**Background**

A rental firm lends knee exercisers to hospitals and families after a child's knee operation. The child lies down and the machine slowly bends and straightens the leg: a continuous passive motion machine for children. Units go from home to home. They are knocked, leaned on and cleaned often, and set up by parents.

**Goals**

- Serve children of about five to twelve years, left or right leg, with a leg of up to 8 kg.
- Move the knee through any part of 0 to 125 degrees. At top speed the full bend takes at most 60 seconds.
- Give way when the child resists.
- Let child and carer each stop it, at the machine and from the bed. One broken lead or a software fault must not defeat the stop.
- Adjust to the child by hand, without tools.
- Let the leg's soft support come off without tools for washing.

**Constraints**

- The base must fit the firm's transport cases, 770 mm long inside, and be at most 350 mm wide. Mass: at most 10 kg.
- Supply: 220 V, 50 Hz, 70 W. The firm's cords need an IEC 60320 C14 inlet.
- No gap that leads to the drive may admit the 8.6 mm child's finger probe of IEC 61032.
- It runs up to four hours a day, is wiped with disinfectant and must survive a spilled drink.
- Someone will lean on the foot end with 200 N.
- Volume: 600 a year, as a middle-priced product.
- The maker builds rehabilitation equipment with a small bench crew. Simple two-part moulds are affordable at this volume; press dies are not.

**Design reasoning**

**1. What the leg asks of the drive**

An 8 kg leg weighs about 80 N. The hard case is the nearly straight knee, where the linkage is flat. I estimate 315 N at the drive there, friction included, still to be tested. The other cases are a child who resists, a drive that stalls at 600 N, and an adult leaning on the foot end.

**2. Push from below, not at the knee**

One motor turns a screw in a central rail. A carriage pushes the foot of the calf frame, and two lower links tie that frame to hinges at the hip end. The knee rises as the carriage advances.

- A motor on the knee axis would need about 25 N m. That is some 40 times what the chosen 36 mm gearmotor gives, and it would sit beside the child's leg.
- Two side rails would need two synchronised screws.

The tubes stand 224 mm apart and the cradle is symmetrical, so either leg fits. The thigh bars hang from the knee and reach the lower links through short links. At the longest thigh, with the ankle set 368 mm from the knee, the ankle stays between about 154 and 175 mm above the table.

**3. The transport case decides the largest child**

The rail is 516 mm long. Less the 76 mm carriage and 1.5 mm of buffer at each end, it leaves 437 mm of stroke. Each extra millimetre of thigh needs a millimetre more. Thigh settings run from 214 to 303 mm, and the longest uses all of it.

A 400 mm thigh would need about 100 mm more rail and a base of about 860 mm. The case allows 770 mm, so the age range is shorter than asked. I must work out whether laying the motor beside the rail, geared to the screw, and moving the control panel out of the post's way frees that length; if not, does the firm want longer cases? The base is 764 mm long. It is packed with the knee straight and the thigh telescopes out.

**4. A screw that holds the leg without a brake**

The gearmotor gives 0.6 N m at 200 rpm on a Tr12x3 screw.

- Force: 2π × 0.6 N m × 0.33 / 0.003 m = about 410 N, against the estimated 315 N.
- Speed: 200 × 3 / 60 = 10 mm/s.

At 33% efficiency the screw locks itself, so the leg stays put when power fails. A belt would need a brake. Two 608 bearings at the motor end take thrust both ways; a third floats at the hip end.

Acetal sliders run between the rail's webs and steady the single post. The slot is 8 mm wide, so the probe can't enter, and two rubber lips cover it. The console's raised part ends about 26 mm from the post at its nearest.

**5. Measure the knee, and limit force by its angle**

Thigh settings shift the straight position by up to 87 mm, so carriage travel can't give the knee angle. A two-track potentiometer on the knee pin reads it directly.

The motor's current limit follows the second track: about 450 N when straight, falling to 120 N from 60 degrees on. Fully bent at the longest thigh, 10 mm of travel turns the knee about 1.6 degrees, so 120 N still gives about 42 N m. The controller also reverses on overload.

Comparators bar movement beyond −2 and 126 degrees. A hardened dowel stops the joint at −5 and 127.

**6. A stop that doesn't depend on software**

Each start/stop key, on console and handset, is a normally closed contact on its own wire. A pressed key, broken lead, pulled plug or expired watchdog clears a latch, and a relay cuts the motor supply.

**7. Lock the length that carries the drive, clamp the other**

The thigh telescopes carry the drive's reaction, 300 N a side at stall. Friction alone could slip, so each knob ends in a 3.5 mm dog that enters one of 13 holes, 7.25 mm apart. Shear is 300 / 9.6 = 31 MPa.

The calf telescopes have 150 mm of travel and are clamped by two knobs. If someone leans on the top of the foot plate with 200 N, the lever to the clamps is up to about 300 mm. Each 12 x 2 mm tube then carries 100 N × 0.3 m = 30 N m, or about 220 MPa in S355. Serrated discs lock the ankle in 5 degree steps.

**8. Materials and processes for 600 a year**

- **Rail:** extruded 6063, with screw ports and cable chambers in the section. It is extruded with a bridge across the narrow slot, which is milled open afterwards.
- **Carriage and end plates:** milled 6061, with plain pockets and drilled holes.
- **Base plates, lugs and short links:** laser-cut steel, folded where needed. No press dies.
- **Cradle:** S355 tube, sawn or bent, with turned and laser-cut steel parts welded on, then chromed for disinfectant.
- **Knee discs and calf clamps:** investment-cast A356, because their sockets run at an angle to each other or off the side of a disc. Bores and faces are machined.
- **Housings:** moulded ABS, flame-retardant around the mains. The side openings of console and hip housing are split on the seam, and their straight sides lean about 3 degrees, so two mould halves can form them. The lead holes in the sides of handset and sensor cap are drilled.
- **Slings and straps:** padded fabric, lapped and held by hook and loop tape. Two strips of it also hold the foam sole pad.

**9. Keep mains away from moving parts and fluid**

The inlet, two fuses and switch feed a 24 V medical supply. The double-insulated mains wires cross the console on the earthed plate, under an earthed guard that keeps them from the coupling. The 24 V pair has its own lane. The console shells meet in a tongue and rebate.

The knee's coiled lead plugs into the hip cover and continues through a side chamber of the rail. The handset plugs in behind the console.

**10. Assembly and service**

1. Fit nut, post, sliders and screw to the carriage. Slide lips and carriage into the rail, then add end plates and bearings.
2. Add the base plates, lay the mains and 24 V wires, and screw the guard over them. Fit coupling, motor, supply and main board.
3. Fit cross bar and lower shells. Draw the knee lead through the rail, then close the hip cover.
4. Pin the calf frame to the post. Add lower links, hinges, thigh bars, sensor, foot, slings and handset.
5. Run from a 24 V bench supply with the console top beside the base. Set the angle and force trimmers, then close it.

For service, the console top lifts off once six screws from below and the inlet's two screws are out. Its lead is long enough for it to lie beside the base while running from the bench supply. The mains cord must be out, as live parts would be bare.

**11. Check against the brief**

- **Age five to twelve: missed.** Thigh and calf settings together fit roughly four to seven years. An older child's knee lags the reading.
- **Either leg:** met.
- **8 kg leg:** to be tested; 410 N against an estimated 315 N.
- **0 to 125 degrees:** met for a child whose leg fits the settings. At the longest thigh the carriage's end stop falls at 127 degrees; shorter thighs need less stroke.
- **Full bend in 60 s:** met; 437 mm at 10 mm/s is 44 s.
- **Gives way:** missed towards full bend, to be tested at smaller angles. The 42 N m fully bent is the highest torque and my first concern. While the knee bends, the current limit must keep falling beyond 60 degrees; how low is to be settled with a surgeon and tested.
- **Stop for child and carer:** met; one key is on the console, one on the handset. Its lead is drawn about 1.1 m long, and the hip is 0.6 m from its socket.
- **Stop despite a broken lead or software fault:** to be tested. The latch works without the controller, and a broken lead clears it.
- **Adjustment without tools:** met; hand knobs set thigh, calf, ankle and foot.
- **Soft support off for washing:** met for slings, straps and sole pad. Glued on, the pad could only be wiped, so it pulls off its hook and loop tape.
- **Case and width:** met; 764 mm long and about 305 mm wide over the knee's coiled lead.
- **10 kg:** met on an estimate of 9 kg.
- **70 W:** met; 0.9 A × 24 V plus 5 W for the electronics is 27 W before losses.
- **C14 inlet:** met, rated 250 V and 10 A. The power supply is a 230 V type; 220 V is 4% below, within the usual 10%.
- **Finger probe:** met, 8 mm against 8.6 mm. At the end of the longest stroke the post stops about 3.5 mm short of the hip cover's front; that pinch needs testing. The cover is open 23 mm wide ahead of the 5 mm post and stands only 3 mm above the rail's ridge, so a finger should ride over it.
- **Spills, disinfectant and four hours a day:** to be tested. Motor brushes, the bronze nut, sliders, bushes and lips all wear; their life must be worked out from load and travel. The rail still lacks a drain for what passes the lips.
- **200 N on the foot end:** to be tested. At the foot plate's top edge 200 N × 0.15 m = 30 N m. With 23 mm ankle knobs the ankle discs would hold only about 20 N m before they click over. The ankle knobs are therefore 40 mm across: the same grip holds 20 × 40 / 23 = about 35 N m. The calf extensions pass, at 220 MPa against a yield of 355, with their slots at the neutral axis; foot plate, the grip of ankles and clamps, welds and bow are to be tested.
- **Knocks between homes:** not shown; shells, knobs and knee sensor need drop tests.
- **Middle price:** not costed; parts and moulds must be priced for 600 a year before release.

**12. Not yet fit for a child's knee**

The bending limit, the age range and the rail's missing drain hold up its release. The model that follows has none of these changes.

design.py (build123d, millimetres) builds the pieces and their assembly, and ends with product, the parts list, where each made piece names the folder of its shop programs. Part 1 of 4:

FILE: design.py
"""Pediatric knee CPM machine: a lead screw in a single rail drives a tube cradle that bends the knee."""

from functools import cache
from math import asin, atan2, cos, degrees, dist, hypot, radians, sin, sqrt, tan

from build123d import *


# ---- Housings
WALL = 2.5
FOOT_H = 3
FLOOR = FOOT_H + WALL  # the rail and both base plates lie on this level
TOP_DRAFT, BOTTOM_DRAFT = 3, 1.5
SHUT_OFF = 3  # the sides of the openings on a seam lean this much, for the mould's halves to shut on
CONSOLE_SEAM, WING_TOP, CONSOLE_TOP = 24, 43, 55
WING_FRONT, WING_BACK, WING_Y = 30, 172, 146
CONSOLE_BACK = 132  # the raised middle ends 26 mm short of the post at its stop, and the deck behind it is flush with the rail's ridge
TONGUE_H, TONGUE_T, TONGUE_PLAY = 2, 1.1, 0.15  # the bottom's tongue stands inside the top's rim and keeps spills out
CONSOLE_WINGS = [(WING_FRONT, -WING_Y, 24), (WING_BACK, -WING_Y, 28), (WING_BACK, WING_Y, 28), (WING_FRONT, WING_Y, 24)]
CONSOLE_HUMP = [(13, 0, 110), (29, -75, 38), (CONSOLE_BACK, -75, 10), (CONSOLE_BACK, 75, 10), (29, 75, 38)]
CONSOLE_POSTS = [(x, side * y) for x, y in ((32, 34), (56, 132), (148, 132)) for side in (-1, 1)]
CONSOLE_FEET = [(x, y) for x in (78, 126) for y in (-126, 126)]
CONSOLE_FIXINGS = [(x, y) for x, half in ((50, 44), (127, 54)) for y in (-half, half)]
HIP_SEAM, LOBE_TOP, TUNNEL_TOP, HIP_TOP = 20, 29, 35, 46  # the knee lead lies on a lobe, under the lower link; behind the lobes the cover rises over the cross bar
LOBE_END, TUNNEL_START = 704, 722
HIP_FRONT, HIP_BACK = 617, 756
HIP_HALF = [(HIP_FRONT - 0.5, 64, 16), (642, 124, 42), (700, 131, 18), (714, 110, 6), (HIP_BACK, 110, 15)]
HIP_LOBES = [(x, -y, r) for x, y, r in HIP_HALF] + HIP_HALF[::-1]
HIP_HUMP_FOOT = [(HIP_FRONT, -78, 16), (728, -78, 40), (728, 78, 40), (HIP_FRONT, 78, 16)]
HIP_HUMP_CROWN = [(HIP_FRONT + 2, -54, 14), (706, -54, 30), (706, 54, 30), (HIP_FRONT + 2, 54, 14)]
HIP_POSTS = [(x, side * y) for x, y in ((678, 104), (712, 68)) for side in (-1, 1)]
HIP_POST_Z = 14.5  # where the cover's bosses meet the bottom's wells
HIP_FEET = [(738, -92), (738, 92), (655, -92), (655, 92)]
HIP_FIXINGS = [(712, -40), (712, 40)]
INLET_Y, INLET_PITCH, INLET_CUT = -97, 40, (27.5, 20)  # IEC 60320 C14, screw flange
ROCKER_Y, ROCKER_CUT = 74, (19.2, 13)
LEAD_Y, GROMMET_D = 80, 8  # the handset lead plugs into the far wing from behind
SOCKET_STEM, SOCKET_FLAT, SOCKET_RIM, SOCKET_FLANGE = 12, 5, 15, 2  # M8 circular sockets, IEC 61076-2-104, on a flatted M12x1 stem in a D hole
SOCKET_X, SOCKET_TAB = WING_BACK - WALL - 1, 22  # the handset's socket is tightened on a tab of the base plate before the shells go on
ELBOW_AT, ELBOW_TURN, COIL_R, COIL_WIRE = (652, -84), -85, 4.4, 3

# ---- Rail and drive
RAIL_START, RAIL_END = 156, 672
RAIL_Y, RAIL_H, RAIL_WALL = 63, 34, 2.5
RAIL_MID, RAIL_TOP = FLOOR + RAIL_H / 2, FLOOR + RAIL_H
RIDGE_TOP, RIDGE_Y, SLOT_Y, WEB_Y = 43, 24, 4, 35  # the 8 mm slot itself stops a child's finger, 8.6 across by IEC 61032
SLOT_RELIEF = 2  # the slot's lower edges are rounded to pass the post's welds
TEE_Y, TEE_NECK, TEE_W, TEE_H, TEE_WALL = 7.6, 1.6, 3.6, 1.5, 1.6  # a T-groove beside the slot holds each lip
PORTS = [(y, z) for y in (-40, 40) for z in (16.5, 28.5)]
PORT_DEPTH = 14
CABLE_WAYS, WAY_D = [(-48.5, RAIL_MID), (48.5, RAIL_MID)], 12  # a 4-way ZH plug, 7.5 x 3.4, passes the bushes' 10.4 bore beside a 3 mm lead
SCREW_Z, SCREW_LEAD = 26, 3
END_T, END_Y = 16, 57
LIMIT_Y, LIMIT_SINK, LIMIT_L = 23, 0.3, 30
BUFFER_Y, BUFFER_T, BUFFER_SINK, BUFFER_POCKET = 22, 4, 2.5, 12  # a buffer is squeezed into its pocket, and the end plate then stops the carriage
MOTOR_POSTS = [(y, SCREW_Z + z) for y in (-27, 27) for z in (-9, 9)]
MOTOR_SCREWS = [(14 * cos(radians(a)), SCREW_Z + 14 * sin(radians(a))) for a in (45, 135, 225, 315)]
CONSOLE_PLATE_T, HIP_PLATE_T = 2, 3
CONSOLE_FLANGE, HIP_FLANGE = RAIL_START - END_T, RAIL_END + END_T
MOTOR_POST_L, BUSHING_LIP, MOTOR_PLATE_T = 25, 1.5, 2
MOTOR_X = CONSOLE_FLANGE - CONSOLE_PLATE_T - MOTOR_POST_L - BUSHING_LIP - MOTOR_PLATE_T
MOTOR_NOTCH = 20  # the base plate is cut away under the motor, which hangs on its bushings alone
HUB_D, HUB_L, HUB_PIN_R, RUBBER_L, COUPLING_PLAY = 24, 8, 8, 7, 0.6
DOWEL_FIT = 0.03  # holes for pressed dowels are reamed this much under size
MOTOR_HUB_X = MOTOR_X + 4.3
SCREW_HUB_X = MOTOR_HUB_X + 2 * HUB_L + RUBBER_L + COUPLING_PLAY
CARRIAGE_L, CARRIAGE_W, CARRIAGE_LOW, CARRIAGE_TOP = 76, 58, 10, 35
NUT_L, NUT_W, NUT_H, SCREW_WAY_D = 24, 22, 16, 14  # the nut floats under the post's foot, and the carriage clears the thread
POST_THREAD, CARRIAGE_THREAD, BAR_THREAD, BUSH_D = 9, 9, 12, 8
SLIDER_L, SLIDER_H, SLIDER_T, SLIDER_PITCH, SLIDER_SINK = 72, 28.5, 5.7, 40, 2.7
SLIDER_LIP, SLIDER_PLAY, SLIDER_EDGE = 2.5, 0.1, 0.5  # each slider's lips reach over and under the carriage, and carry it
POST_T, POST_W, POST_AHEAD, POST_TAB, POST_FOOT_T = 5, 18, 28, 20, 2.5  # the post stands ahead of the carriage's middle
POST_BEVEL, LIP_T = 1.5, 0.8  # the post's edges are bevelled front and back, and part the lips
POST_SCREWS = [(x, y) for x in (-32, 32) for y in (-16.5, 16.5)]
BAR_X, BAR_D, BAR_FLAT_L, BAR_SEAT_T, HINGE_SCREW_R = 739, 24, 150, 4, 7.5
BAR_ROW, BAR_PAIR = 5, 60  # two rows of screws on a flat 18.7 wide: it lifts at 44 N m, and the stalled drive gives 23
BAR_SCREWS = [(x, y) for x in (-BAR_ROW, BAR_ROW) for y in (-BAR_PAIR, BAR_PAIR)]
STANDOFF_TOP = FLOOR + 8
SUPPLY_AT, MAIN_AT, MAIN_SIZE = (104, -92), (105, 91), (88, 66)
SUPPLY_HOLES = [(i * 69.85 / 2, j * 44.45 / 2) for i in (-1, 1) for j in (-1, 1)]  # open-frame supply, 3 x 2 inch, with holes at 2.75 x 1.75 inch
MAIN_HOLES = [(x, y) for x in (-39.5, 39.5) for y in (-26.5, 26.5)]
MAIN_PLUGS = {"supply": (-28, -27), "motor": (-17, -27), "panel": (8, -28), "home": (24, -28), "end": (39, -15), "knee": (39, -1), "handset": (39, 14)}
EARTH_AT, FUSE_AT, FUSE_HOLES, FUSE_Y = (50, -66), (70, -46), [(-9, 0), (9, 0)], 8
MAINS_D, MAINS_Y, MAINS_X, CLIP_REACH, CLIP_DROP = 2.8, 46, 129, 8, 1.7  # the mains wires lie on the earthed plate, and cross under the guard
GUARD_X, GUARD_SIZE, GUARD_T, GUARD_POST_H, LOW_VOLT_X = 125, (24, 58), 1, 5, 115.5  # an earthed guard lies between the wires and the coupling
GUARD_POSTS = [(120.5, -17), (120.5, 17)]  # they part the mains wires from the 24 V pair
CLIP_POSTS = [(99, CLIP_REACH - MAINS_Y), (99, MAINS_Y - CLIP_REACH), (68, MAINS_Y - CLIP_REACH)]
CLINCH = {3: (4.2, 6.3, 1.5), 4: (5.4, 7.9, 2), 6: (8.7, 11, 4)}  # self-clinching nuts: shank (the size of their hole), body and height

# ---- Keypads
BOARD_T, KEY_GAP, OVERLAY_T, KEY_PROUD = 1.6, 4.5, 0.3, 1.4  # boards under the keys
SWITCH_H, STOP_SWITCH_H, PLUNGER_GAP, PLUNGER_D = 1.6, 2.5, 0.35, 3
KEY_WEB_Z, KEY_WEB_T, KEY_WEB, STOP_WEB, KEY_SKIRT = 3.3, 0.3, 1, 1.2, 0.6
BOARD_DROP = WALL + KEY_GAP  # from a keypad's face down to its board
WINDOW, KEY_PITCH = (58, 33), 9.5
DISPLAY_RIM, GASKET_T, GASKET_SQUEEZE, SKIRT_SQUEEZE = 3, 1, 0.3, 0.2  # gaskets and the keys' skirts seal against the shell
OVAL_KEY, ROUND_KEY, START_KEY = (9, 6), (8.6, 8.6), (15, 11.5)
PANEL_WINDOW = (91, 13, 90)
PANEL_KEYS = {"oval": [(72.5 + KEY_PITCH * k, -28, 90) for k in range(5)], "round": [(78, -45, 0), (98, -45, 0), (56, 23, 0), (56, -1, 0)], "grey": [(60.5, -31, 0), (60.5, -48, 0)], "start": [(47, -38, 90)]}
PANEL_OUTLINE = [(33, 0, 150), (38, -59, 20), (122, -59, 10), (122, 59, 10), (38, 59, 20)]
PANEL_POSTS = [(42, -22), (42, 30), (69, -54), (116, -42), (115, 40), (66, -14)]
HANDSET_H, HANDSET_FRONT_H, HANDSET_LEAD_Y, HANDSET_LEAD_Z = 22, 4, -4.2, -14
HANDSET_HALF = [(27.5, -1, 7), (32, 73.5, 4), (43.5, 75.5, 7), (43, 132, 7)]
HANDSET_OUTLINE = [(0, -6, 90), *HANDSET_HALF, (0, 143, 130), *[(-x, y, r) for x, y, r in HANDSET_HALF[::-1]]]
HANDSET_WINDOW = (0, 104, 0)
HANDSET_KEYS = {"oval": [(-13, 50 + KEY_PITCH * k, 0) for k in range(4)], "round": [(14, 56, 0), (14, 74, 0)], "grey": [(-13, 34, 0), (13, 34, 0)], "start": [(0, 19.5, 0)]}
HANDSET_POSTS = [(-17, 9), (17, 9), (1, 60), (-22, 127), (22, 127)]
PANEL_PLUG, HANDSET_PLUG, FLEX_PLUG = (56, 40), (0, 30), 26  # a display's flex tail plugs in beside it, this far from its middle
GRIP_Y, GRIP_SCREW, GRIP_SADDLE, GRIP_TOP, GRIP_T = 11, 7, -18, -14, 2  # the cord grip squeezes the 4.5 mm lead to 4
KEY_SIZES = {"oval": OVAL_KEY, "round": ROUND_KEY, "grey": ROUND_KEY, "start": START_KEY}
HANDSET_AT, HANDSET_LEAN, HANDSET_TURN = (156, -206.1, 20.8), 37, 17.3

# ---- Cradle; points are (x, z), and each link's own x runs along it
SIDE = 112  # from the middle to the plane of the tubes
OUTER_D, OUTER_WALL, INNER_D, INNER_WALL, BORE_D = 16, 1.8, 12, 2, 12.3  # walls and bores
CALF_WALL, CLAMP_BORE = 1.5, 12.8
KNEE, CALF_SLOPE = (670, 229), 8.5
HIP, LINK_SLOPE = (766, 44), 149
CALF_L, CALF_RANGE = 368, (-95, 55)
THIGH_RANGE = (-29, 58)  # the thigh bar turns about a hip 214 to 303 mm from the knee
STRAIGHT = -71  # where the carriage straightens the knee with the thigh as set; 1 mm more of thigh needs 1 mm more of stroke
BOW_PIVOT = (300, 57)
STROKE = [end + way * (BUFFER_T - BUFFER_SINK + CARRIAGE_L / 2) - BOW_PIVOT[0] - POST_AHEAD for end, way in ((RAIL_START, 1), (RAIL_END, -1))]
BOW_MIDDLE, LINK_PIN = (-378, -97), (-92, -21)  # on the calf frame, from the knee
BOW_ROOT, BOW_SLOPE, BOW_SEAT, BOW_MOUTH, BOW_PIN, BOW_KNEE, BOW_Y, BOW_R = -208, 35, 24, 40, 32, 70, 55, 30
CLAMP_FRONT, CLAMP_BACK, CLAMP_SEAT, CLAMP_KNOB, CLAMP_D, SOCKET_D = -247, -205, -228, -234, 24, 18
KNEE_D, KNEE_T, KNEE_GAP, KNEE_RELIEF, KNEE_SEAT, KNEE_SPRING_PIN, KNEE_SOCKET_END, EYE_SOCKET_D = 34, 10.4, 0.6, 23, 29, 36, 44, 21
KNEE_PIN_D, KNEE_JOURNAL_D, KNEE_BUSH_D, KNEE_FLANGE_D, KNEE_FLANGE = 10, 12, 14, 20, 1  # flanged bushes to ISO 3547
PIN_KEY, PIN_KEY_L, PIN_KEY_SINK = 2, 8, 1.2  # a parallel key, DIN 6885, clocks the pin in its hub, and with it the sensor's zero
KNEE_STOP_D, KNEE_STOP_R, KNEE_STOP_DEPTH, KNEE_STOP_PLAY, KNEE_RANGE = 4, 12.5, 4.5, 0.4, (-5, 127)  # a dowel stops the knee just outside its 0 to 125 degrees
CAP_H, CAP_SCREW_R, CAP_THREAD, SPOUT_END, SENSOR_EAR_T = 11, 12.5, 6, 26, 4.5
CAP_WALL, CAP_FILLET = 2, 1
SPOUT_TURN, SPOUT_HOLE, SPOUT_Z, SPOUT_W, SPOUT_H = -15, 5, 3.7, 14, 9
SLEEVE_D, SLEEVE_L, SLEEVE_EDGE = 20, 30, 0.6
LUG_T, LUG_HOLE, LINK_LUG_Y, BOW_LUG_Y = 2.5, 6.1, 9.25, 3.75
LINK_CORNER, LINK_R, LINK_OVERHANG = 210, 32, 7  # along the lower link, from the hip
DRAIN_D, DRAIN_DROP = 3, 14  # a hole under the eye drains the plating bath
COLLAR_START, COLLAR_KNOB, COLLAR_PIVOT, COLLAR_SEAT, COLLAR_END, COLLAR_D, COLLAR_FLAT = 61, 70, 96, 102, 108, 24, 11.2
COLLAR_H = 19  # over the flats above and below, which leave the knee lead room at full extension
INDEX_PITCH, INDEX_DOG, KNOB_TURNS = 7.25, 2, 3  # each thigh knob's dog point locks in one of 13 holes, and three turns free it
PUCK_D, PUCK_SEAT, KNUCKLE_W, ANKLE_W, ANKLE_BORE = 26, 7.5, 22.6, 24, 6.2
THRUST_D, THRUST_T, THRUST_SINK = 19, 4, 3.5  # a needle thrust bearing lies in each ankle hub, under the knob
GUIDE_D, GUIDE_BORE, GUIDE_L, GLIDE_D, GLIDE_L = 16, 12.35, 8, 12.5, 4  # each calf extension runs in an acetal bush, with 0.3 of play once pressed in, and on an acetal plug, with 0.5
THIGH_EXTENSION_END, CALF_EXTENSION_END, KNOB_THREAD, STOP_D, STOP_TOP = 162, 230, 5, 3.5, 11.8  # inner ends, slots and stop screws
THIGH_L, THIGH_SLOPE, THIGH_OVERHANG = 145, -37, 9
SHORT_W, SHORT_T, SHORT_EYE, BRASS_L, BRASS_HEAD = 13, 4, 7, 4.4, 3.5
HINGE_Y, HINGE_T, HINGE_W = SIDE + 12.5, 6, 26
HIP_PIN_D, HIP_PIN_L, HIP_PIN_HEAD, HIP_PIN_THREAD, HIP_BUSH_D = 10, 25, 12, 11, 12  # the pin is welded into its plate and dressed flush
HINGE_DOWEL_D, HINGE_DOWEL_L, HINGE_DOWEL_OUT = 4, 12, 3  # two blind dowels take each plate's moment
HINGE_DOWEL_PLAY, HINGE_SLOT = 0.02, 0.6  # one stands in a hole, the other in a slot that points at it and takes up their distance
FOOT_SLOPE, FOOT_RANGE, TILT_PIN_R, DOWEL_D = 15, 20, 21, 5  # tilt pin
LOCK_T, LOCK_TEETH, LOCK_TOOTH, LOCK_RIM, LOCK_PIN_D, LOCK_PIN_L, LOCK_PIN_R = 2.5, 72, 0.5, 3, 3, 6, 8  # a pair of serrated discs locks each ankle in steps of 5 degrees
ANKLE_BACK = 8.5  # from the tube's axis to the hub's inner face
BRACKET_BACK, BRACKET_END, BRACKET_W, BRACKET_T, BRACKET_R = -45, 50, 56, 4, 20
BRACKET_Y = SIDE - ANKLE_BACK - 2 * LOCK_T
SWIVEL_Z, SWIVEL_KNOB_Z, CLINCH_HOLE = -17, 13, CLINCH[6][0]
SOLE_X, SOLE_T, SOLE_Y, SOLE_CURL, HEEL_Z, TOE_Z, RIB_H, RIB_START, CROSS_RIB_Z = -36.5, 3, 33, 15, -28, 145, 2, 39, 68
HEEL_RIB_END = 19  # two ribs under the heel bear on the bracket
INSERT_HOLE, SOLE_PAD_T = 8, 10  # M6 heat-set insert, 8.7 over its knurl; the sole lies 296 to 446 mm from the knee
PAD_T, STRAP_T, BINDING_T, BINDING_W = 3, 2, 0.6, 5
TAPE_T, SLING_TAPE, STRAP_TAPE = 1.6, (50, 38), (30, 25)  # hook and loop as mated: length and width of a lap
SOLE_TAPE, SOLE_TAPE_AT = (25, 120), (19, 55)  # two strips hold the sole pad, one on each side of the screw heads

BASE = (Align.CENTER, Align.CENTER, Align.MIN)
HANG = (Align.CENTER, Align.CENTER, Align.MAX)
TAP_DRILL = {2.5: 2.05, 3: 2.5, 4: 3.3, 5: 4.2, 6: 5.0, 8: 6.8}
PITCH = {2.5: 0.45, 3: 0.5, 4: 0.7, 5: 0.8, 6: 1.0, 8: 1.25}


# ---- Geometry helpers
def frame(point, slope=0):
    """A link's frame in the middle plane: x along the link, y across the machine."""
    return Pos(point[0], 0, point[1]) * Rot(0, -slope, 0)


def polar(origin, length, slope):
    return origin[0] + length * cos(radians(slope)), origin[1] + length * sin(radians(slope))


def heading(a, b):
    return degrees(atan2(b[1] - a[1], b[0] - a[0]))


def spot(place, x=0, y=0, z=0):
    return tuple((place * Pos(x, y, z)).position)


def facing(point, way):
    """A place whose z points along way."""
    way = Vector(way).normalized()
    return Plane(point, x_dir=(0, 1, 0) if abs(way.X) > 0.99 else Vector(1, 0, 0) - way * way.X, z_dir=way).location


def outline(corners, inset=0.0):
    """A face through corners (x, y, radius), listed anticlockwise, with every edge moved in by inset."""
    turns = []
    for k, (x, y, r) in enumerate(corners):
        here = Vector(x, y)
        come, go = (here - Vector(*corners[k - 1][:2])).normalized(), (Vector(*corners[(k + 1) % len(corners)][:2]) - here).normalized()
        turn = atan2(come.cross(go).Z, come.dot(go))
        here += Vector(-come.Y - go.Y, come.X + go.X).normalized() * (inset / cos(turn / 2))
        lead = max(r - inset * (1 if turn > 0 else -1), min(r, 0.6)) * abs(tan(turn / 2)) if r else 0
        turns.append((here - come * lead, come, here + go * lead))
    edges = []
    for k, (start, way, end) in enumerate(turns):
        if (end - start).length > 1e-6:
            edges.append(Edge.make_tangent_arc(start, way, end))
        edges.append(Edge.make_line(end, turns[(k + 1) % len(turns)][0]))
    return Face(Wire(edges))


def oblong(w, h, r=0.0, x=0.0, y=0.0):
    return [(x + i * w / 2, y + j * h / 2, r) for i, j in ((-1, -1), (1, -1), (1, 1), (-1, 1))]


def tangent(a, b):
    """The direction of the straight that runs from one circle (x, y, r) to the next; r > 0 turns left."""
    return atan2(b[1] - a[1], b[0] - a[0]) - asin((b[2] - a[2]) / dist(a[:2], b[:2]))


def touch(circle, way, off=0.0):
    return Vector(circle[0] + (circle[2] - off) * sin(way), circle[1] - (circle[2] - off) * cos(way))


def band(stations, t):
    """The section of a strip whose middle runs from a point (x, y), round circles (x, y, r), to a point."""
    stations = [(*s, 0)[:3] for s in stations]
    ways = [tangent(a, b) for a, b in zip(stations, stations[1:])]
    edges = [Edge.make_line(touch(s, way, -t / 2), touch(s, way, t / 2)) for s, way in ((stations[0], ways[0]), (stations[-1], ways[-1]))]
    for off in (-t / 2, t / 2):
        edges += [Edge.make_line(touch(a, way, off), touch(b, way, off)) for a, b, way in zip(stations, stations[1:], ways)]
        edges += [Edge.make_tangent_arc(touch(s, come, off), (cos(come), sin(come)), touch(s, go, off)) for s, come, go in zip(stations[1:], ways, ways[1:])]
    return Face(Wire.combine(edges)[0])


def turned(profile):
    """The solid of a half section of points (radius, z)."""
    with BuildPart() as p:
        with BuildSketch(Plane.XZ):
            Polygon(*profile, align=None)
        revolve(axis=Axis.Z)
    return p.part


def ring(outer, bore, length, edge=0.0):
    """The half section of a ring on z = 0, its outer edges chamfered."""
    r, b = outer / 2, bore / 2
    return [(b, 0), (r - edge, 0), (r, edge), (r, length - edge), (r - edge, length), (b, length)] if edge else [(b, 0), (r, 0), (r, length), (b, length)]


def drilled(d, depth):
    """The room of a drilled hole that goes down from z = 0, with the drill's point."""
    return turned([(0, 1), (d / 2, 1), (d / 2, -depth), (0, -depth - 0.3 * d)])


def tapped(size, depth):
    """The room of a blind tapped hole: the thread, and the tap drill three pitches deeper."""
    r, core, end = size / 2, TAP_DRILL[size] / 2, depth + 3 * PITCH[size]
    return turned([(0, 0.5), (r, 0.5), (r, -depth), (core, -depth), (core, -end), (0, -end - 0.6 * core)])


def dowel_hole(d, depth):
    """The room of a blind reamed hole, with the drilled end under it."""
    return drilled(round(d - 0.2, 1), depth + 0.5) + turned(ring(d, 0, depth + 1)).moved(Pos(0, 0, -depth))


def post(d, z0, z1, draft):
    """A drafted round post that is d across at z0 and widens toward z1."""
    return turned([(0, z0), (d / 2, z0), (d / 2 + abs(z1 - z0) * tan(radians(draft)), z1), (0, z1)])


def key_shape(size, grow=0.0):
    w, h = size[0] + 2 * grow, size[1] + 2 * grow
    with BuildSketch() as s:
        Circle(w / 2) if w == h else SlotOverall(w, h)
    return s.face()


def key_places(keys, *kinds):
    return [Pos(x, y) * Rot(0, 0, turn) for kind in kinds for x, y, turn in keys[kind]]


def window_place(window):
    return Pos(*window[:2]) * Rot(0, 0, window[2])


# ---- The linkage as it stands
CALF, LINK, THIGH = frame(KNEE, CALF_SLOPE), frame(HIP, LINK_SLOPE), frame(KNEE, THIGH_SLOPE)
on_calf = lambda point: spot(CALF, point[0], 0, point[1])[::2]
LINK_PIVOT, ANKLE = on_calf(LINK_PIN), on_calf((-CALF_L, 0))
LOW_BRASS, HIGH_BRASS = polar(HIP, COLLAR_PIVOT, LINK_SLOPE), polar(KNEE, THIGH_L, THIGH_SLOPE)
SHORT, SHORT_L = frame(LOW_BRASS, heading(LOW_BRASS, HIGH_BRASS)), dist(LOW_BRASS, HIGH_BRASS)
HINGE, HINGE_L = frame((BAR_X, HIP_SEAM), heading((BAR_X, HIP_SEAM), HIP)), dist((BAR_X, HIP_SEAM), HIP)
BOW_LUG, BOW_LUG_L = frame(BOW_PIVOT, heading(BOW_PIVOT, on_calf(BOW_MIDDLE))), dist(BOW_PIVOT, on_calf(BOW_MIDDLE))
FOOT = frame(ANKLE, FOOT_SLOPE)
CARRIAGE = Pos(BOW_PIVOT[0] + POST_AHEAD, 0, 0)
HANDSET = Pos(*HANDSET_AT) * Rot(HANDSET_LEAN, 0, 0) * Rot(0, 0, HANDSET_TURN)
on_bow = lambda length: polar((BOW_ROOT, 0), -length, BOW_SLOPE)
BOW_HALF = [(on_bow(BOW_SEAT), SIDE), (on_bow(BOW_KNEE), SIDE), (BOW_MIDDLE, BOW_Y)]
BOW_PATH = [(x, -y, z) for (x, z), y in BOW_HALF] + [(x, y, z) for (x, z), y in BOW_HALF[::-1]]
LINK_EYE = spot(LINK.inverse(), LINK_PIVOT[0], 0, LINK_PIVOT[1])[::2]
LINK_TIP = polar(LINK_EYE, LINK_OVERHANG, heading((LINK_CORNER, 0), LINK_EYE))
LINK_PATH = [(COLLAR_SEAT, 0, 0), (LINK_CORNER, 0, 0), (LINK_TIP[0], 0, LINK_TIP[1])]


# ---- Moulded housings
def slab(corners, height, draft, edge, inset):
    """A drafted body on z = 0 with a rounded top edge; with inset, the room inside its wall."""
    with BuildPart() as p:
        extrude(outline(corners, inset), height - inset, taper=draft)
        fillet(p.edges().group_by(Axis.Z)[-1], edge - inset)
    return p.part


def blended(first, second, radius):
    """Two bodies as one, with the creases between them filled."""
    with BuildPart() as p:
        add(first)
        add(second)
        fillet([e for e in new_edges(first, second, combined=p.part) if e.bounding_box().max.Z > 0.5], radius)
    return p.part


def tray(outlines, seam, inset):
    """The body of a bottom shell, which hangs from its seam."""
    first, second = (slab(corners, seam - FOOT_H, BOTTOM_DRAFT, 3.2, inset) for corners in outlines)
    return Pos(0, 0, seam) * (first + second).mirror(Plane.XY)


@cache
def console_top_body(inset=0.0):
    wings = slab(CONSOLE_WINGS, WING_TOP - CONSOLE_SEAM, TOP_DRAFT, 8, inset)
    hump = slab(CONSOLE_HUMP, CONSOLE_TOP - CONSOLE_SEAM, TOP_DRAFT, 7, inset)
    return Pos(0, 0, CONSOLE_SEAM) * blended(wings, hump, 4)


@cache
def console_bottom_body(inset=0.0):
    return tray((CONSOLE_WINGS, CONSOLE_HUMP), CONSOLE_SEAM, inset)


def hip_lobes(inset):
    """The low lobes, and the tunnel over the cross bar behind them."""
    low, high = LOBE_TOP - HIP_SEAM, TUNNEL_TOP - HIP_SEAM
    side_view = [(HIP_FRONT - 9, -9, 0), (HIP_BACK + 9, -9, 0), (HIP_BACK + 9, high, 0), (TUNNEL_START, high, 25), (LOBE_END, low, 25), (HIP_FRONT - 9, low, 0)]
    with BuildPart() as p:
        extrude(outline(HIP_LOBES, inset), high + 1, taper=TOP_DRAFT)
        add(lengthwise(outline(side_view, inset), -WING_Y, WING_Y), mode=Mode.INTERSECT)
        tops = p.faces().filter_by(lambda f: f.normal_at().Z > 0.5)
        fillet([e for e in tops.edges() if sum(e in f.edges() for f in tops) == 1], 6 - inset)
    return p.part


@cache
def hip_top_body(inset=0.0):
    with BuildPart() as hump:
        loft([outline(HIP_HUMP_FOOT, inset), Pos(0, 0, HIP_TOP - HIP_SEAM - inset) * outline(HIP_HUMP_CROWN, inset * 0.7)], ruled=True)
        fillet(hump.edges().group_by(Axis.Z)[-1], 4 - inset)
    return Pos(0, 0, HIP_SEAM) * blended(hip_lobes(inset), hump.part, 3)


@cache
def hip_bottom_body(inset=0.0):
    return tray((HIP_LOBES, HIP_HUMP_FOOT), HIP_SEAM, inset)


def across(face, x0, x1):
    """A face drawn in (y, z), run along x."""
    return Solid.extrude(Plane.YZ.offset(x0) * face, (x1 - x0, 0, 0))


def lengthwise(face, y0, y1):
    """A face drawn in (x, z), run along y."""
    return Solid.extrude(Plane.XZ.offset(-y0) * face, (0, y1 - y0, 0))


def rail_notch(seam, side, x0, x1):
    """The notch that the rail passes in a top (side 1) or bottom (side -1) shell."""
    if side < 0:
        low, top = RAIL_Y + 0.2, RAIL_MID + 5
        high = low + (top - FLOOR) * tan(radians(SHUT_OFF))
        return across(outline([(high, top, 0), (-high, top, 0), (-low, FLOOR, 16.5), (low, FLOOR, 16.5)]), x0, x1)
    half = [(RAIL_Y + 1.2, seam - 2, 0), (RAIL_Y + 0.2, RAIL_TOP + 0.3, 15.5), (RIDGE_Y + 4, RAIL_TOP + 0.3, 0), (RIDGE_Y + 0.5, RIDGE_TOP + 0.3, 0), (11.3, RIDGE_TOP + 0.3, 0), (11, RIDGE_TOP + 1.5, 0)]
    return across(outline(half + [(-y, z, r) for y, z, r in half[::-1]]), x0, x1)


def console_notch():
    """The console's deck lies on the rail, and is open over the ridge."""
    half = [(RAIL_Y + 1.2, CONSOLE_SEAM - 2, 0), (RAIL_Y + 0.2, RAIL_TOP + 0.3, 15.5), (RIDGE_Y + 4, RAIL_TOP + 0.3, 0), (RIDGE_Y + 1.8, RIDGE_TOP - 1, 0), (RIDGE_Y + 1.7, RIDGE_TOP + 2, 0)]
    return across(outline(half + [(-y, z, r) for y, z, r in half[::-1]]), RAIL_START - 0.3, WING_BACK + 1)


def console_tongue(play=0.0):
    """The tongue on the console's seam, which stops short of the openings; with play, the rebate that takes it."""
    with BuildPart() as p:
        for inset, taper, mode in ((WALL - TONGUE_T - play, TOP_DRAFT, Mode.ADD), (WALL + 4 * play, 0, Mode.SUBTRACT)):
            for corners in (CONSOLE_WINGS, CONSOLE_HUMP):
                extrude(outline(corners, inset), TONGUE_H + play, taper=taper, mode=mode)
        for x, y, width in ((WING_FRONT, INLET_Y, INLET_PITCH + 8), (WING_FRONT, ROCKER_Y, ROCKER_CUT[0] + 5), (WING_BACK, 0, 2 * RAIL_Y + 14), (WING_BACK, LEAD_Y, 24)):
            with Locations((x, y)):
                Box(12, width - 4 * play, 10, mode=Mode.SUBTRACT)
    return Pos(0, 0, CONSOLE_SEAM) * p.part


def console_openings(out=1):
    """The openings on the console's seam, each drafted toward both shells; out is how far they run on outside the wall."""
    cuts = []
    for y, (w, h) in ((INLET_Y, INLET_CUT), (ROCKER_Y, ROCKER_CUT)):
        lean = h / 2 * tan(radians(SHUT_OFF))
        points = [(-w / 2, -h / 2), (w / 2, -h / 2), (w / 2 + lean, 0), (w / 2, h / 2), (-w / 2, h / 2), (-w / 2 - lean, 0)]
        cuts.append(across(outline([(y + a, CONSOLE_SEAM + b, 0) for a, b in points]), WING_FRONT - out, WING_FRONT + 5))
    cuts += [across(Pos(INLET_Y + y, CONSOLE_SEAM) * key_shape((3.4, 3.4)), WING_FRONT - out, WING_FRONT + 4) for y in (-INLET_PITCH / 2, INLET_PITCH / 2)]
    return cuts + [across(Pos(LEAD_Y, CONSOLE_SEAM) * key_shape((SOCKET_RIM, SOCKET_RIM), 0.2), WING_BACK - 5, WING_BACK + out)]


def socket_hole():
    """The D hole for a socket's stem; its flat lies toward +x."""
    with BuildSketch() as s:
        Circle(SOCKET_STEM / 2 + 0.1)
        split(bisect_by=Plane.YZ.offset(SOCKET_FLAT + 0.1), keep=Keep.BOTTOM)
    return s.face()


def bar_notch(half=HINGE_Y):
    return lengthwise(Pos(BAR_X, HIP_SEAM) * key_shape((BAR_D + 0.4, BAR_D + 0.4)), -half, half)


def screw_bosses(places, foot, body):
    """Bosses for 3.5 mm tapping screws, from the level foot up to the shell's ceiling."""
    boss = post(7, foot, foot + 32, 0.7) - post(2.4, foot + 33, foot - 1, 0.5)
    above = lambda blank: (blank - body(WALL - 0.5)).solids().sort_by(Axis.Z)[-1]
    return [blank - above(blank) for blank in (Pos(x, y) * boss for x, y in places)]


def screw_wells(places, seam):
    """The wells of a bottom shell, and the room for the screws in them."""
    solid = post(11.6, seam, FLOOR - 0.5, 1.5)
    room = post(7.4, seam - WALL, FOOT_H - 1, 1.5) + post(3.9, seam + 1, seam - WALL - 1, 0.5)
    return [Pos(x, y) * solid for x, y in places], [Pos(x, y) * room for x, y in places]


def keypad_holes(keys, window, grow):
    return [window_place(window) * outline(oblong(*WINDOW, 1))] + [place * key_shape(KEY_SIZES[kind], grow) for kind in keys for place in key_places(keys, kind)]


def keypad_cuts(edge, keys, window):
    """What a keypad takes out of the face z = 0: the overlay's recess, the window and the keys' holes."""
    holes = [Solid.extrude(Pos(0, 0, 1) * face, (0, 0, -WALL - 1.2)) for face in keypad_holes(keys, window, 0.2)]
    return [Solid.extrude(Pos(0, 0, -OVERLAY_T) * edge, (0, 0, 1)), *holes]


def board_bosses(places):
    """Bosses under the face z = 0 that carry a key board, and their pilot holes for 2.2 mm tapping screws."""
    return [Pos(x, y) * post(4.6, -BOARD_DROP, -WALL + 0.5, 1.5) for x, y in places], [Pos(x, y) * post(1.65, -1.5, -BOARD_DROP - 1, 0.5) for x, y in places]


def make_console_top():
    face = Pos(0, 0, CONSOLE_TOP)
    bosses, pilots = board_bosses(PANEL_POSTS)
    with BuildPart() as p:
        add(console_top_body())
        add(console_top_body(WALL), mode=Mode.SUBTRACT)
        add([console_notch(), console_tongue(TONGUE_PLAY), *console_openings()], mode=Mode.SUBTRACT)
        add([face * cut for cut in keypad_cuts(outline(PANEL_OUTLINE, -0.2), PANEL_KEYS, PANEL_WINDOW)], mode=Mode.SUBTRACT)
        add(screw_bosses(CONSOLE_POSTS, CONSOLE_SEAM, console_top_body) + [face * boss for boss in bosses])
        add([face * pilot for pilot in pilots], mode=Mode.SUBTRACT)
    return p.part


def make_console_bottom():
    wells, rooms = screw_wells(CONSOLE_POSTS, CONSOLE_SEAM)
    with BuildPart() as p:
        add(console_bottom_body())
        add(console_bottom_body(WALL), mode=Mode.SUBTRACT)
        add([rail_notch(CONSOLE_SEAM, -1, RAIL_START - 1, WING_BACK + 1), *console_openings()], mode=Mode.SUBTRACT)
        add([console_tongue(), *wells])
        add(rooms, mode=Mode.SUBTRACT)
        with Locations(*CONSOLE_FIXINGS):
            Cylinder(2.25, FLOOR + 1, align=BASE, mode=Mode.SUBTRACT)
    return p.part


def make_hip_top():
    with BuildPart() as p:
        add(hip_top_body())
        add(hip_top_body(WALL), mode=Mode.SUBTRACT)
        add([rail_notch(HIP_SEAM, 1, HIP_FRONT - 1, HIP_FRONT + 22), bar_notch()], mode=Mode.SUBTRACT)
        with BuildSketch(Plane.XY.offset(RAIL_TOP)):  # the rail's slot runs on into the cover, whose edge stops the lips
            with Locations((HIP_FRONT, 0)):
                RectangleRounded(2 * (RAIL_END + 0.5 - HIP_FRONT), 23, 1.5)
        extrude(amount=10, mode=Mode.SUBTRACT)
        add(screw_bosses(HIP_POSTS, HIP_POST_Z, hip_top_body))
        extrude(Pos(*ELBOW_AT, LOBE_TOP) * Rot(0, 0, ELBOW_TURN) * socket_hole(), 4, both=True, mode=Mode.SUBTRACT)
    return p.part


def make_hip_bottom():
    wells, rooms = screw_wells(HIP_POSTS, HIP_POST_Z)
    with BuildPart() as p:
        add(hip_bottom_body())
        add(hip_bottom_body(WALL), mode=Mode.SUBTRACT)
        add([rail_notch(HIP_SEAM, -1, HIP_FRONT - 1, HIP_FRONT + 22), bar_notch()], mode=Mode.SUBTRACT)
        add(wells)
        add(rooms, mode=Mode.SUBTRACT)
        with Locations(*HIP_FIXINGS):
            Cylinder(2.25, FLOOR + 1, align=BASE, mode=Mode.SUBTRACT)
        with BuildSketch():  # room for the heads of the cross bar's screws
            with Locations((BAR_X, -BAR_PAIR), (BAR_X, BAR_PAIR)):
                SlotCenterToCenter(2 * BAR_ROW, 11)
        extrude(amount=FLOOR + 1, mode=Mode.SUBTRACT)
    return p.part


@cache
def handset_front_body(inset=0.0):
    return Pos(0, 0, -HANDSET_FRONT_H) * slab(HANDSET_OUTLINE, HANDSET_FRONT_H, 2, 3, inset)


@cache
def handset_back_body(inset=0.0):
    return Pos(0, 0, -HANDSET_FRONT_H) * slab(HANDSET_OUTLINE, HANDSET_H - HANDSET_FRONT_H, 2, 4, inset).mirror(Plane.XY)


def make_handset_front():
    bosses, pilots = board_bosses(HANDSET_POSTS)
    with BuildPart() as p:
        add(handset_front_body())
        add(handset_front_body(WALL), mode=Mode.SUBTRACT)
        add(keypad_cuts(outline(HANDSET_OUTLINE, 3.6), HANDSET_KEYS, HANDSET_WINDOW), mode=Mode.SUBTRACT)
        add(bosses)
        add(pilots, mode=Mode.SUBTRACT)
    return p.part


def make_handset_back(lead_hole=True):
    top = -BOARD_DROP - BOARD_T
    with BuildPart() as p:
        add(handset_back_body())
        add(handset_back_body(WALL), mode=Mode.SUBTRACT)
        with Locations(*HANDSET_POSTS):
            add(post(7.4, top, -HANDSET_H + 2, 1))
            add([post(4.6, top - 3, -HANDSET_H - 1, 1), post(2.5, top + 1, top - 4, 0.5)], mode=Mode.SUBTRACT)
        with Locations((-GRIP_SCREW, GRIP_Y), (GRIP_SCREW, GRIP_Y)):
            add(post(4.6, GRIP_TOP, -HANDSET_H + 2, 1))
        with Locations((0, GRIP_Y, GRIP_SADDLE)):
            Box(2 * GRIP_SCREW, 1.5, 2, align=HANG)
        with Locations((-GRIP_SCREW, GRIP_Y), (GRIP_SCREW, GRIP_Y)):
            add(post(1.65, -HANDSET_H + WALL, GRIP_TOP + 1, 0.5), mode=Mode.SUBTRACT)
        if lead_hole:
            add(lengthwise(Pos(0, HANDSET_LEAD_Z) * key_shape((GROMMET_D, GROMMET_D)), -8, 2), mode=Mode.SUBTRACT)
    return p.part


# ---- Keypads and boards
def overlay(edge, keys, window):
    with BuildPart() as p:
        with BuildSketch():
            add(edge)
            add(keypad_holes(keys, window, 0.2), mode=Mode.SUBTRACT)
        extrude(amount=OVERLAY_T)
    return p.part


def make_panel_overlay():
    return overlay(outline(PANEL_OUTLINE), PANEL_KEYS, PANEL_WINDOW)


def make_handset_overlay():
    return overlay(outline(HANDSET_OUTLINE, 3.8), HANDSET_KEYS, HANDSET_WINDOW)


def make_display_gasket():
    with BuildPart() as p:
        with BuildSketch():
            RectangleRounded(WINDOW[0] + 2 * DISPLAY_RIM, WINDOW[1] + 2 * DISPLAY_RIM, 1)
            RectangleRounded(*WINDOW, 1, mode=Mode.SUBTRACT)
        extrude(amount=GASKET_T)
    return p.part


def key(size, web=KEY_WEB, switch=SWITCH_H):
    """A solid silicone key on a thin web; its skirt is clamped between board and shell. It works its switch within 0.9 mm, at under 3 N."""
    with BuildPart() as p:
        extrude(key_shape(size, web + KEY_SKIRT), KEY_GAP + SKIRT_SQUEEZE)
        extrude(Pos(0, 0, KEY_WEB_Z + KEY_WEB_T) * key_shape(size, web), KEY_GAP, mode=Mode.SUBTRACT)
        extrude(key_shape(size), BOARD_DROP + KEY_PROUD)
        fillet(p.edges().group_by(Axis.Z)[-1], 1.2)
        extrude(key_shape(size, web), KEY_WEB_Z, mode=Mode.SUBTRACT)
        add(post(PLUNGER_D, switch + PLUNGER_GAP, KEY_WEB_Z, 30))
    return p.part


def make_oval_key():
    return key(OVAL_KEY)


def make_round_key():
    return key(ROUND_KEY)


def make_start_key():
    return key(START_KEY, STOP_WEB, STOP_SWITCH_H)


def board(edge, holes, d):
    with BuildPart() as p:
        extrude(edge, BOARD_T)
        with Locations(*holes):
            Hole(d / 2)
    return p.part


def make_main_board():
    return board(outline(oblong(*MAIN_SIZE, 2)), MAIN_HOLES, 3.2)


def make_panel_board():
    return board(outline(oblong(84, 108, 3, 79, -5)), PANEL_POSTS, 2.4)


def make_handset_board():
    return board(outline(HANDSET_OUTLINE, 3.4), HANDSET_POSTS, 2.4)


# ---- Rail and drive
def tee(inset=0.0):
    """The corners of a lip's groove, from the outer side of its neck round to the inner; with inset, of the foot that slides in."""
    neck, wide, shoulder, floor = TEE_NECK / 2 - inset, TEE_W / 2 - inset, RIDGE_TOP - TEE_WALL, RIDGE_TOP - TEE_WALL - TEE_H + 2 * inset
    half = [(neck, RIDGE_TOP), (neck, shoulder), (wide, shoulder), (wide, floor)]
    return [(TEE_Y + y, z, 0.4) for y, z in half] + [(TEE_Y - y, z, 0.4) for y, z in half[::-1]]


def rail_section():
    low, high, under, back = FLOOR + RAIL_WALL, RAIL_TOP - RAIL_WALL, RIDGE_TOP - TEE_H - 2 * TEE_WALL, 2 * TEE_Y - SLOT_Y
    half = [(RAIL_Y, FLOOR, 16.8), (RAIL_Y, RAIL_TOP, 16.8), (RIDGE_Y + 3.5, RAIL_TOP, 2), (RIDGE_Y, RIDGE_TOP, 2), *tee(), (SLOT_Y, RIDGE_TOP, 0.6), (SLOT_Y, under, SLOT_RELIEF), (back, under, 0.6),
            (back, RIDGE_TOP - RAIL_WALL, 0.6), (RIDGE_Y - 1, RIDGE_TOP - RAIL_WALL, 1), (RIDGE_Y + 2.5, high, 1), (WEB_Y, high, 0.6), (WEB_Y, low, 0.6)]
    with BuildSketch() as chamber:  # the cable chamber, with two screw ports on its web
        add(outline([(WEB_Y + RAIL_WALL, low, 1), (RAIL_Y - RAIL_WALL, low, 14.3), (RAIL_Y - RAIL_WALL, high, 14.3), (WEB_Y + RAIL_WALL, high, 1)]))
        with Locations(*PORTS[2:]):
            Circle(4, mode=Mode.SUBTRACT)
            Circle(TAP_DRILL[4] / 2)
            Rectangle(5, 1.6, align=(Align.MIN, Align.CENTER))
    with BuildSketch() as s:
        add(outline(half + [(-y, z, r) for y, z, r in half[::-1]]))
        add([chamber.face(), chamber.face().mirror(Plane.YZ)], mode=Mode.SUBTRACT)
    return s.face()


def make_rail():
    with BuildPart() as p:
        add(across(rail_section(), RAIL_START, RAIL_END))
        with Locations(*[facing((x, y, z), (way, 0, 0)) for x, way in ((RAIL_START, -1), (RAIL_END, 1)) for y, z in PORTS]):
            Cylinder(2, PORT_DEPTH, align=HANG, mode=Mode.SUBTRACT)
    return p.part


def lip_section():
    """Its foot slides into the rail's groove, between the console's deck and the hip cover. The two lips meet over the middle of the slot;
    the post folds them up as it passes, and they are drawn unfolded"""
    top, root, edge = RIDGE_TOP + 1.2, SLOT_Y + 2, 10.5
    return outline([(root, RIDGE_TOP, 0), *tee(0.1)[::-1], *[(y, z, 0) for y, z in ((edge, RIDGE_TOP), (edge, top), (0.02, top), (0.02, top - LIP_T), (root, top - LIP_T))]])


def make_slot_lip():
    half = (RAIL_END - RAIL_START) / 2
    with BuildPart() as p:
        add(across(lip_section(), -half, half))
    return p.part

END_OUTLINE = oblong(2 * END_Y, RAIL_H, 11, 0, RAIL_MID)
BEARING_D, BEARING_W, SHOULDER_D = 22, 7, 18
SEAT_D = BEARING_D + 0.01  # H7, for 608 bearings: the flange holds the pair at the motor, and the one at the hip floats


def make_end_plate():
    """Lies with z = 0 against the rail; the bearings go in from the other side."""
    with BuildPart() as p:
        extrude(outline(END_OUTLINE), END_T)
        with Locations((0, SCREW_Z, END_T)):
            CounterBoreHole(SHOULDER_D / 2, SEAT_D / 2, 2 * BEARING_W)
            Cone(SEAT_D / 2, SEAT_D / 2 + 0.5, 0.5, align=HANG, mode=Mode.SUBTRACT)
        for places, d in ((PORTS, 4.5), (CABLE_WAYS, WAY_D), ([(-LIMIT_Y, SCREW_Z)], 8)):
            with Locations(*places):
                Hole(d / 2)
        with Locations((BUFFER_Y, SCREW_Z)):
            Cylinder(BUFFER_POCKET / 2, BUFFER_SINK, align=BASE, mode=Mode.SUBTRACT)
        with Locations(*[(y, z, END_T) for y, z in MOTOR_POSTS]):
            add(tapped(4, POST_THREAD), mode=Mode.SUBTRACT)
    return p.part


def folded(x, way, t, top, y0, y1, corner):
    """A flange folded up from a base plate: its outer face at x, the plate lying toward way."""
    r = 1.5 * t
    with BuildPart() as p:
        add(lengthwise(band([(x + way * (2 * t + 4), FLOOR + t / 2), (x + way * 2 * t, FLOOR + 2 * t, -way * r), (x + way * t / 2, top)], t), y0, y1))
        fillet(p.edges().filter_by(Axis.X).group_by(Axis.Z)[-1], corner)
    return p.part


def flange_holes(x, holes):
    return [across(Pos(y, z) * key_shape((d, d)), x - 4, x + 4) for places, d in holes for y, z in places]


shifted = lambda origin, places: [(origin[0] + x, origin[1] + y) for x, y in places]
STANDOFFS = shifted(SUPPLY_AT, SUPPLY_HOLES) + shifted(MAIN_AT, MAIN_HOLES) + shifted(FUSE_AT, FUSE_HOLES) + CLIP_POSTS
INLET_SCREWS = [(INLET_Y + side * INLET_PITCH / 2, CONSOLE_SEAM) for side in (-1, 1)]
TAB_X = WING_FRONT + WALL + 0.4


def make_console_plate():
    t, edge, front, back = CONSOLE_PLATE_T, -INLET_SCREWS[0][0] + 5, 40, CONSOLE_FLANGE - 6
    near, far = LEAD_Y - SOCKET_TAB / 2, LEAD_Y + SOCKET_TAB / 2
    with BuildPart() as p:
        with BuildSketch(Plane.XY.offset(FLOOR)):
            wing = [(back, END_Y + 2, 0), (back + 16, END_Y + 2, 2), (back + 16, edge, 4)]
            tongue = [(back + 16, near, 2), (SOCKET_X - 6, near, 0), (SOCKET_X - 6, far, 0), (back + 16, far, 2)]
            notch = [(front, MOTOR_NOTCH / 2, 2), (MOTOR_X + MOTOR_PLATE_T, MOTOR_NOTCH / 2, 4)]
            add(outline([*[(x, -y, r) for x, y, r in notch[::-1]], (front, -edge, 0), *[(x, -y, r) for x, y, r in wing[::-1]], *wing[:2], *tongue, wing[2], (front, edge, 4), *notch]))
            for places, d in ((STANDOFFS + GUARD_POSTS, 4.2), (CONSOLE_FIXINGS, CLINCH[4][0]), ([EARTH_AT], 4)):
                with Locations(*places):
                    Circle(d / 2, mode=Mode.SUBTRACT)
        extrude(amount=t)
        add(folded(CONSOLE_FLANGE, -1, t, RAIL_TOP, -END_Y, END_Y, 11))
        add([folded(TAB_X, 1, t, z + 5, y - 5, y + 5, 2) for y, z in INLET_SCREWS])
        add(folded(SOCKET_X, -1, t, CONSOLE_SEAM + 10, near, far, 3))
        add(across(Pos(LEAD_Y, CONSOLE_SEAM) * socket_hole(), SOCKET_X - t, SOCKET_X), mode=Mode.SUBTRACT)
        add(flange_holes(CONSOLE_FLANGE, [(PORTS + MOTOR_POSTS, 4.5), (CABLE_WAYS, WAY_D), ([(0, SCREW_Z)], SHOULDER_D), ([(LIMIT_Y, SCREW_Z)], 9)]) + flange_holes(TAB_X, [(INLET_SCREWS, CLINCH[3][0])]), mode=Mode.SUBTRACT)
    return p.part


def make_hip_plate():
    t, half = HIP_PLATE_T, [(HIP_FLANGE + 8, END_Y, 0), (BAR_X - 16, END_Y, 3), (BAR_X - 16, BAR_FLAT_L / 2 - 2, 4), (BAR_X + 12, BAR_FLAT_L / 2 - 2, 4)]
    with BuildPart() as p:
        with BuildSketch(Plane.XY.offset(FLOOR)):
            add(outline([(x, -y, r) for x, y, r in half] + half[::-1]))
            for places, d in ((HIP_FIXINGS, CLINCH[4][0]), (shifted((BAR_X, 0), BAR_SCREWS), 5.5)):
                with Locations(*places):
                    Circle(d / 2, mode=Mode.SUBTRACT)
        extrude(amount=t)
        add(folded(HIP_FLANGE, 1, t, RAIL_TOP, -END_Y, END_Y, 11))
        add(flange_holes(HIP_FLANGE, [(PORTS, 4.5), (CABLE_WAYS, WAY_D), ([(0, SCREW_Z)], SHOULDER_D), ([(-LIMIT_Y, SCREW_Z)], 9)]), mode=Mode.SUBTRACT)
    return p.part


def make_wire_guard():
    """It reaches from the motor plate to the base plate's flange, 3 mm over the plate and 2.5 under the coupling."""
    with BuildPart() as p:
        extrude(outline(oblong(*GUARD_SIZE, 3, GUARD_X)), GUARD_T)
        with Locations(*GUARD_POSTS):
            Hole(1.7)
    return p.part


def make_motor_plate():
    with BuildPart() as p:
        extrude(outline(oblong(68, 32, 5, 0, SCREW_Z)), MOTOR_PLATE_T)
        for places, d in (([(0, SCREW_Z)], 22.2), (MOTOR_SCREWS, 3.2), (MOTOR_POSTS, 7)):
            with Locations(*places):
                Hole(d / 2)
    return p.part


HUB_PINS = [polar((0, 0), HUB_PIN_R, turn) for turn in (135, -45)]


def make_coupling_hub():
    """Its drive pins stand on the face z = HUB_L."""
    with BuildPart() as p:
        add(turned(ring(HUB_D, 8, HUB_L, 0.5)))
        with Locations(*HUB_PINS):
            Hole((4 - DOWEL_FIT) / 2)
        with Locations(facing((0, 0, HUB_L / 2), (1, 0, 0))):
            Cylinder(2, HUB_D, align=BASE, mode=Mode.SUBTRACT)
    return p.part


def make_coupling_rubber():
    with BuildPart() as p:
        add(turned(ring(HUB_D, 8.6, RUBBER_L, 0.6)))
        with PolarLocations(HUB_PIN_R, 4):
            Hole(2)
    return p.part


CARRIAGE_OUTLINE, NUT_WINDOW = oblong(CARRIAGE_L, CARRIAGE_W, 3), oblong(NUT_L + 0.2, NUT_W + 0.4, 5.5)
SLIDER_OUTLINE, SLIDER_HOLES = oblong(SLIDER_L, SLIDER_H, 3), [(-SLIDER_PITCH / 2, 0), (SLIDER_PITCH / 2, 0)]
SLIDER_CHANNEL = CARRIAGE_TOP - CARRIAGE_LOW + SLIDER_PLAY


def make_carriage():
    with BuildPart() as p:
        with BuildSketch(Plane.XY.offset(CARRIAGE_LOW)):
            add(outline(CARRIAGE_OUTLINE))
            add(outline(NUT_WINDOW), mode=Mode.SUBTRACT)
        extrude(amount=CARRIAGE_TOP - CARRIAGE_LOW)
        add(across(Pos(0, SCREW_Z) * key_shape((SCREW_WAY_D, SCREW_WAY_D)), -CARRIAGE_L, CARRIAGE_L), mode=Mode.SUBTRACT)
        with Locations(*[(x, y, CARRIAGE_TOP) for x, y in POST_SCREWS], *[facing((x, side * CARRIAGE_W / 2, RAIL_MID), (0, side, 0)) for x, _ in SLIDER_HOLES for side in (-1, 1)]):
            add(tapped(4, CARRIAGE_THREAD), mode=Mode.SUBTRACT)
    return p.part


def make_slider():
    with BuildPart() as p:
        with BuildSketch(Plane.XY.offset(-SLIDER_LIP)):
            add(outline(SLIDER_OUTLINE))
        extrude(amount=SLIDER_LIP + SLIDER_T)
        chamfer(p.edges().group_by(Axis.Z)[-1], SLIDER_EDGE)
        Box(SLIDER_L, SLIDER_CHANNEL, SLIDER_LIP, align=HANG, mode=Mode.SUBTRACT)
        chamfer(p.edges().group_by(Axis.Z)[0].filter_by(Axis.X).sort_by(Axis.Y)[1:3], SLIDER_EDGE)
        with Locations(*[(x, y, SLIDER_T) for x, y in SLIDER_HOLES]):
            CounterBoreHole(2.25, 4, SLIDER_SINK)
    return p.part


POST_LOW = CARRIAGE_TOP + POST_FOOT_T - BOW_PIVOT[1]


def post_outline():
    r, low, top = POST_W / 2, POST_LOW, RIDGE_TOP - BOW_PIVOT[1]
    near, far, end, tab = POST_AHEAD - POST_TAB / 2, POST_AHEAD + POST_TAB / 2, POST_AHEAD + CARRIAGE_L / 2 - 4, low - POST_FOOT_T + 0.3
    return outline([(-r, low, 0), (near, low, 0), (near, tab, 0), (far, tab, 0), (far, low, 0), (end, low, 0), (end, top, 2), (r, top, 4), (r, r, r - 0.1), (-r, r, r - 0.1)])


def make_post(bevelled=True):
    """Lies flat, about its eye; its tab stands in the slot of the foot, and a 2 mm fillet weld clears the rail."""
    with BuildPart() as p:
        extrude(post_outline(), POST_T)
        if bevelled:
            chamfer(p.edges().filter_by(Plane.XY).filter_by(lambda e: e.center().Y > POST_LOW + 1), POST_BEVEL)
        Hole(BUSH_D / 2)
    return p.part


def make_post_foot():
    with BuildPart() as p:
        with BuildSketch():
            RectangleRounded(CARRIAGE_L, 44, 3)
            Rectangle(POST_TAB + 0.4, POST_T + 0.4, mode=Mode.SUBTRACT)
        extrude(amount=POST_FOOT_T)
        with Locations(*POST_SCREWS):
            Hole(2.25)
    return p.part


BAR_FLAT = HIP_SEAM - FLOOR - HIP_PLATE_T - BAR_SEAT_T
BAR_END_SCREWS, BAR_END_DOWELS = ([polar((0, 0), way * HINGE_SCREW_R, heading((BAR_X, HIP_SEAM), HIP) + turn) for way in (-1, 1)] for turn in (0, 90))
HINGE_DOWELS = [(0, -HINGE_SCREW_R), (0, HINGE_SCREW_R)]
HINGE_DOWEL_IN = HINGE_DOWEL_L - HINGE_DOWEL_OUT
HINGE_SEAT_D, HINGE_SEAT_DEPTH = HINGE_DOWEL_D + HINGE_DOWEL_PLAY, HINGE_DOWEL_OUT + 0.3


def make_bar_seat():
    with BuildPart() as p:
        with BuildSketch():
            RectangleRounded(BAR_D, BAR_FLAT_L - 12, 3)
        extrude(amount=BAR_SEAT_T)
        with Locations(*BAR_SCREWS):
            Hole(2.75)
    return p.part


def make_cross_bar():
    with BuildPart() as p:
        Cylinder(BAR_D / 2, 2 * HINGE_Y, rotation=(90, 0, 0))
        with BuildSketch(Plane.XY.offset(-BAR_FLAT)):
            RectangleRounded(BAR_D, BAR_FLAT_L, 6)
        extrude(amount=-BAR_D, mode=Mode.SUBTRACT)
        with Locations(*[facing((x, y, -BAR_FLAT), (0, 0, -1)) for x, y in BAR_SCREWS]):
            add(tapped(5, BAR_THREAD), mode=Mode.SUBTRACT)
        with Locations(*[facing((x, side * HINGE_Y, z), (0, side, 0)) for x, z in BAR_END_SCREWS for side in (-1, 1)]):
            add(tapped(4, BAR_THREAD), mode=Mode.SUBTRACT)
        with Locations(*[facing((x, side * HINGE_Y, z), (0, side, 0)) for x, z in BAR_END_DOWELS for side in (-1, 1)]):
            add(dowel_hole(HINGE_DOWEL_D - DOWEL_FIT, HINGE_DOWEL_IN + 0.3), mode=Mode.SUBTRACT)
    return p.part


def make_hinge_plate(seats=True):
    with BuildPart() as p:
        with BuildSketch():
            with Locations((HINGE_L / 2, 0)):
                SlotCenterToCenter(HINGE_L, HINGE_W)
        extrude(amount=HINGE_T)
        with Locations((-HINGE_SCREW_R, 0, HINGE_T), (HINGE_SCREW_R, 0, HINGE_T)):
            CounterSinkHole(2.25, 4.5, counter_sink_angle=90)
        with Locations((HINGE_L, 0, HINGE_T)):
            CounterSinkHole(HIP_PIN_D / 2, HIP_PIN_HEAD / 2, counter_sink_angle=90)
        if seats:
            with Locations(facing((*HINGE_DOWELS[0], 0), (0, 0, -1))):
                add(dowel_hole(HINGE_SEAT_D, HINGE_SEAT_DEPTH), mode=Mode.SUBTRACT)
            with BuildSketch():
                with Locations(HINGE_DOWELS[1]):
                    SlotCenterToCenter(HINGE_SLOT, HINGE_SEAT_D, rotation=90)
            extrude(amount=HINGE_SEAT_DEPTH, mode=Mode.SUBTRACT)
    return p.part


HIP_PIN_R = HIP_PIN_D / 2
HIP_PIN_PROFILE = [(0, -HIP_PIN_L), (HIP_PIN_R - 0.525, -HIP_PIN_L), (HIP_PIN_R - 0.025, 0.5 - HIP_PIN_L), (HIP_PIN_R - 0.025, 0), (HIP_PIN_R + 0.015, 0.5),
                   (HIP_PIN_R + 0.015, HINGE_T - (HIP_PIN_HEAD - HIP_PIN_D) / 2), (HIP_PIN_HEAD / 2, HINGE_T), (0, HINGE_T)]


def make_hip_pin():
    """Its seat is pressed into the hinge plate, whose inner face is z = 0; the stalled drive and the slings bend it to 90 MPa."""
    with BuildPart() as p:
        add(turned(HIP_PIN_PROFILE))
        with Locations(facing((0, 0, -HIP_PIN_L), (0, 0, -1))):
            add(tapped(5, HIP_PIN_THREAD), mode=Mode.SUBTRACT)
    return p.part


# ---- Cradle
ALONG, ACROSS, UPRIGHT = Rot(0, 90, 0), Rot(-90, 0, 0), Rot(90, 0, 0)  # a piece's z along a link, outward, and a plate stood up


def tube_section(d, wall):
    with BuildSketch() as s:
        Circle(d / 2)
        Circle(d / 2 - wall, mode=Mode.SUBTRACT)
    return s.face()


def cross_hole(point, d, y=0):
    return lengthwise(Pos(*point) * key_shape((d, d)), y - 15, y + 15)


def bent_tube(path, radius, d, wall):
    with BuildPart() as p:
        with BuildLine() as line:
            FilletPolyline(*path, radius=radius)
        sweep(Plane(path[0], z_dir=Vector(path[1]) - Vector(path[0])) * tube_section(d, wall), line.wire())
    return p.part
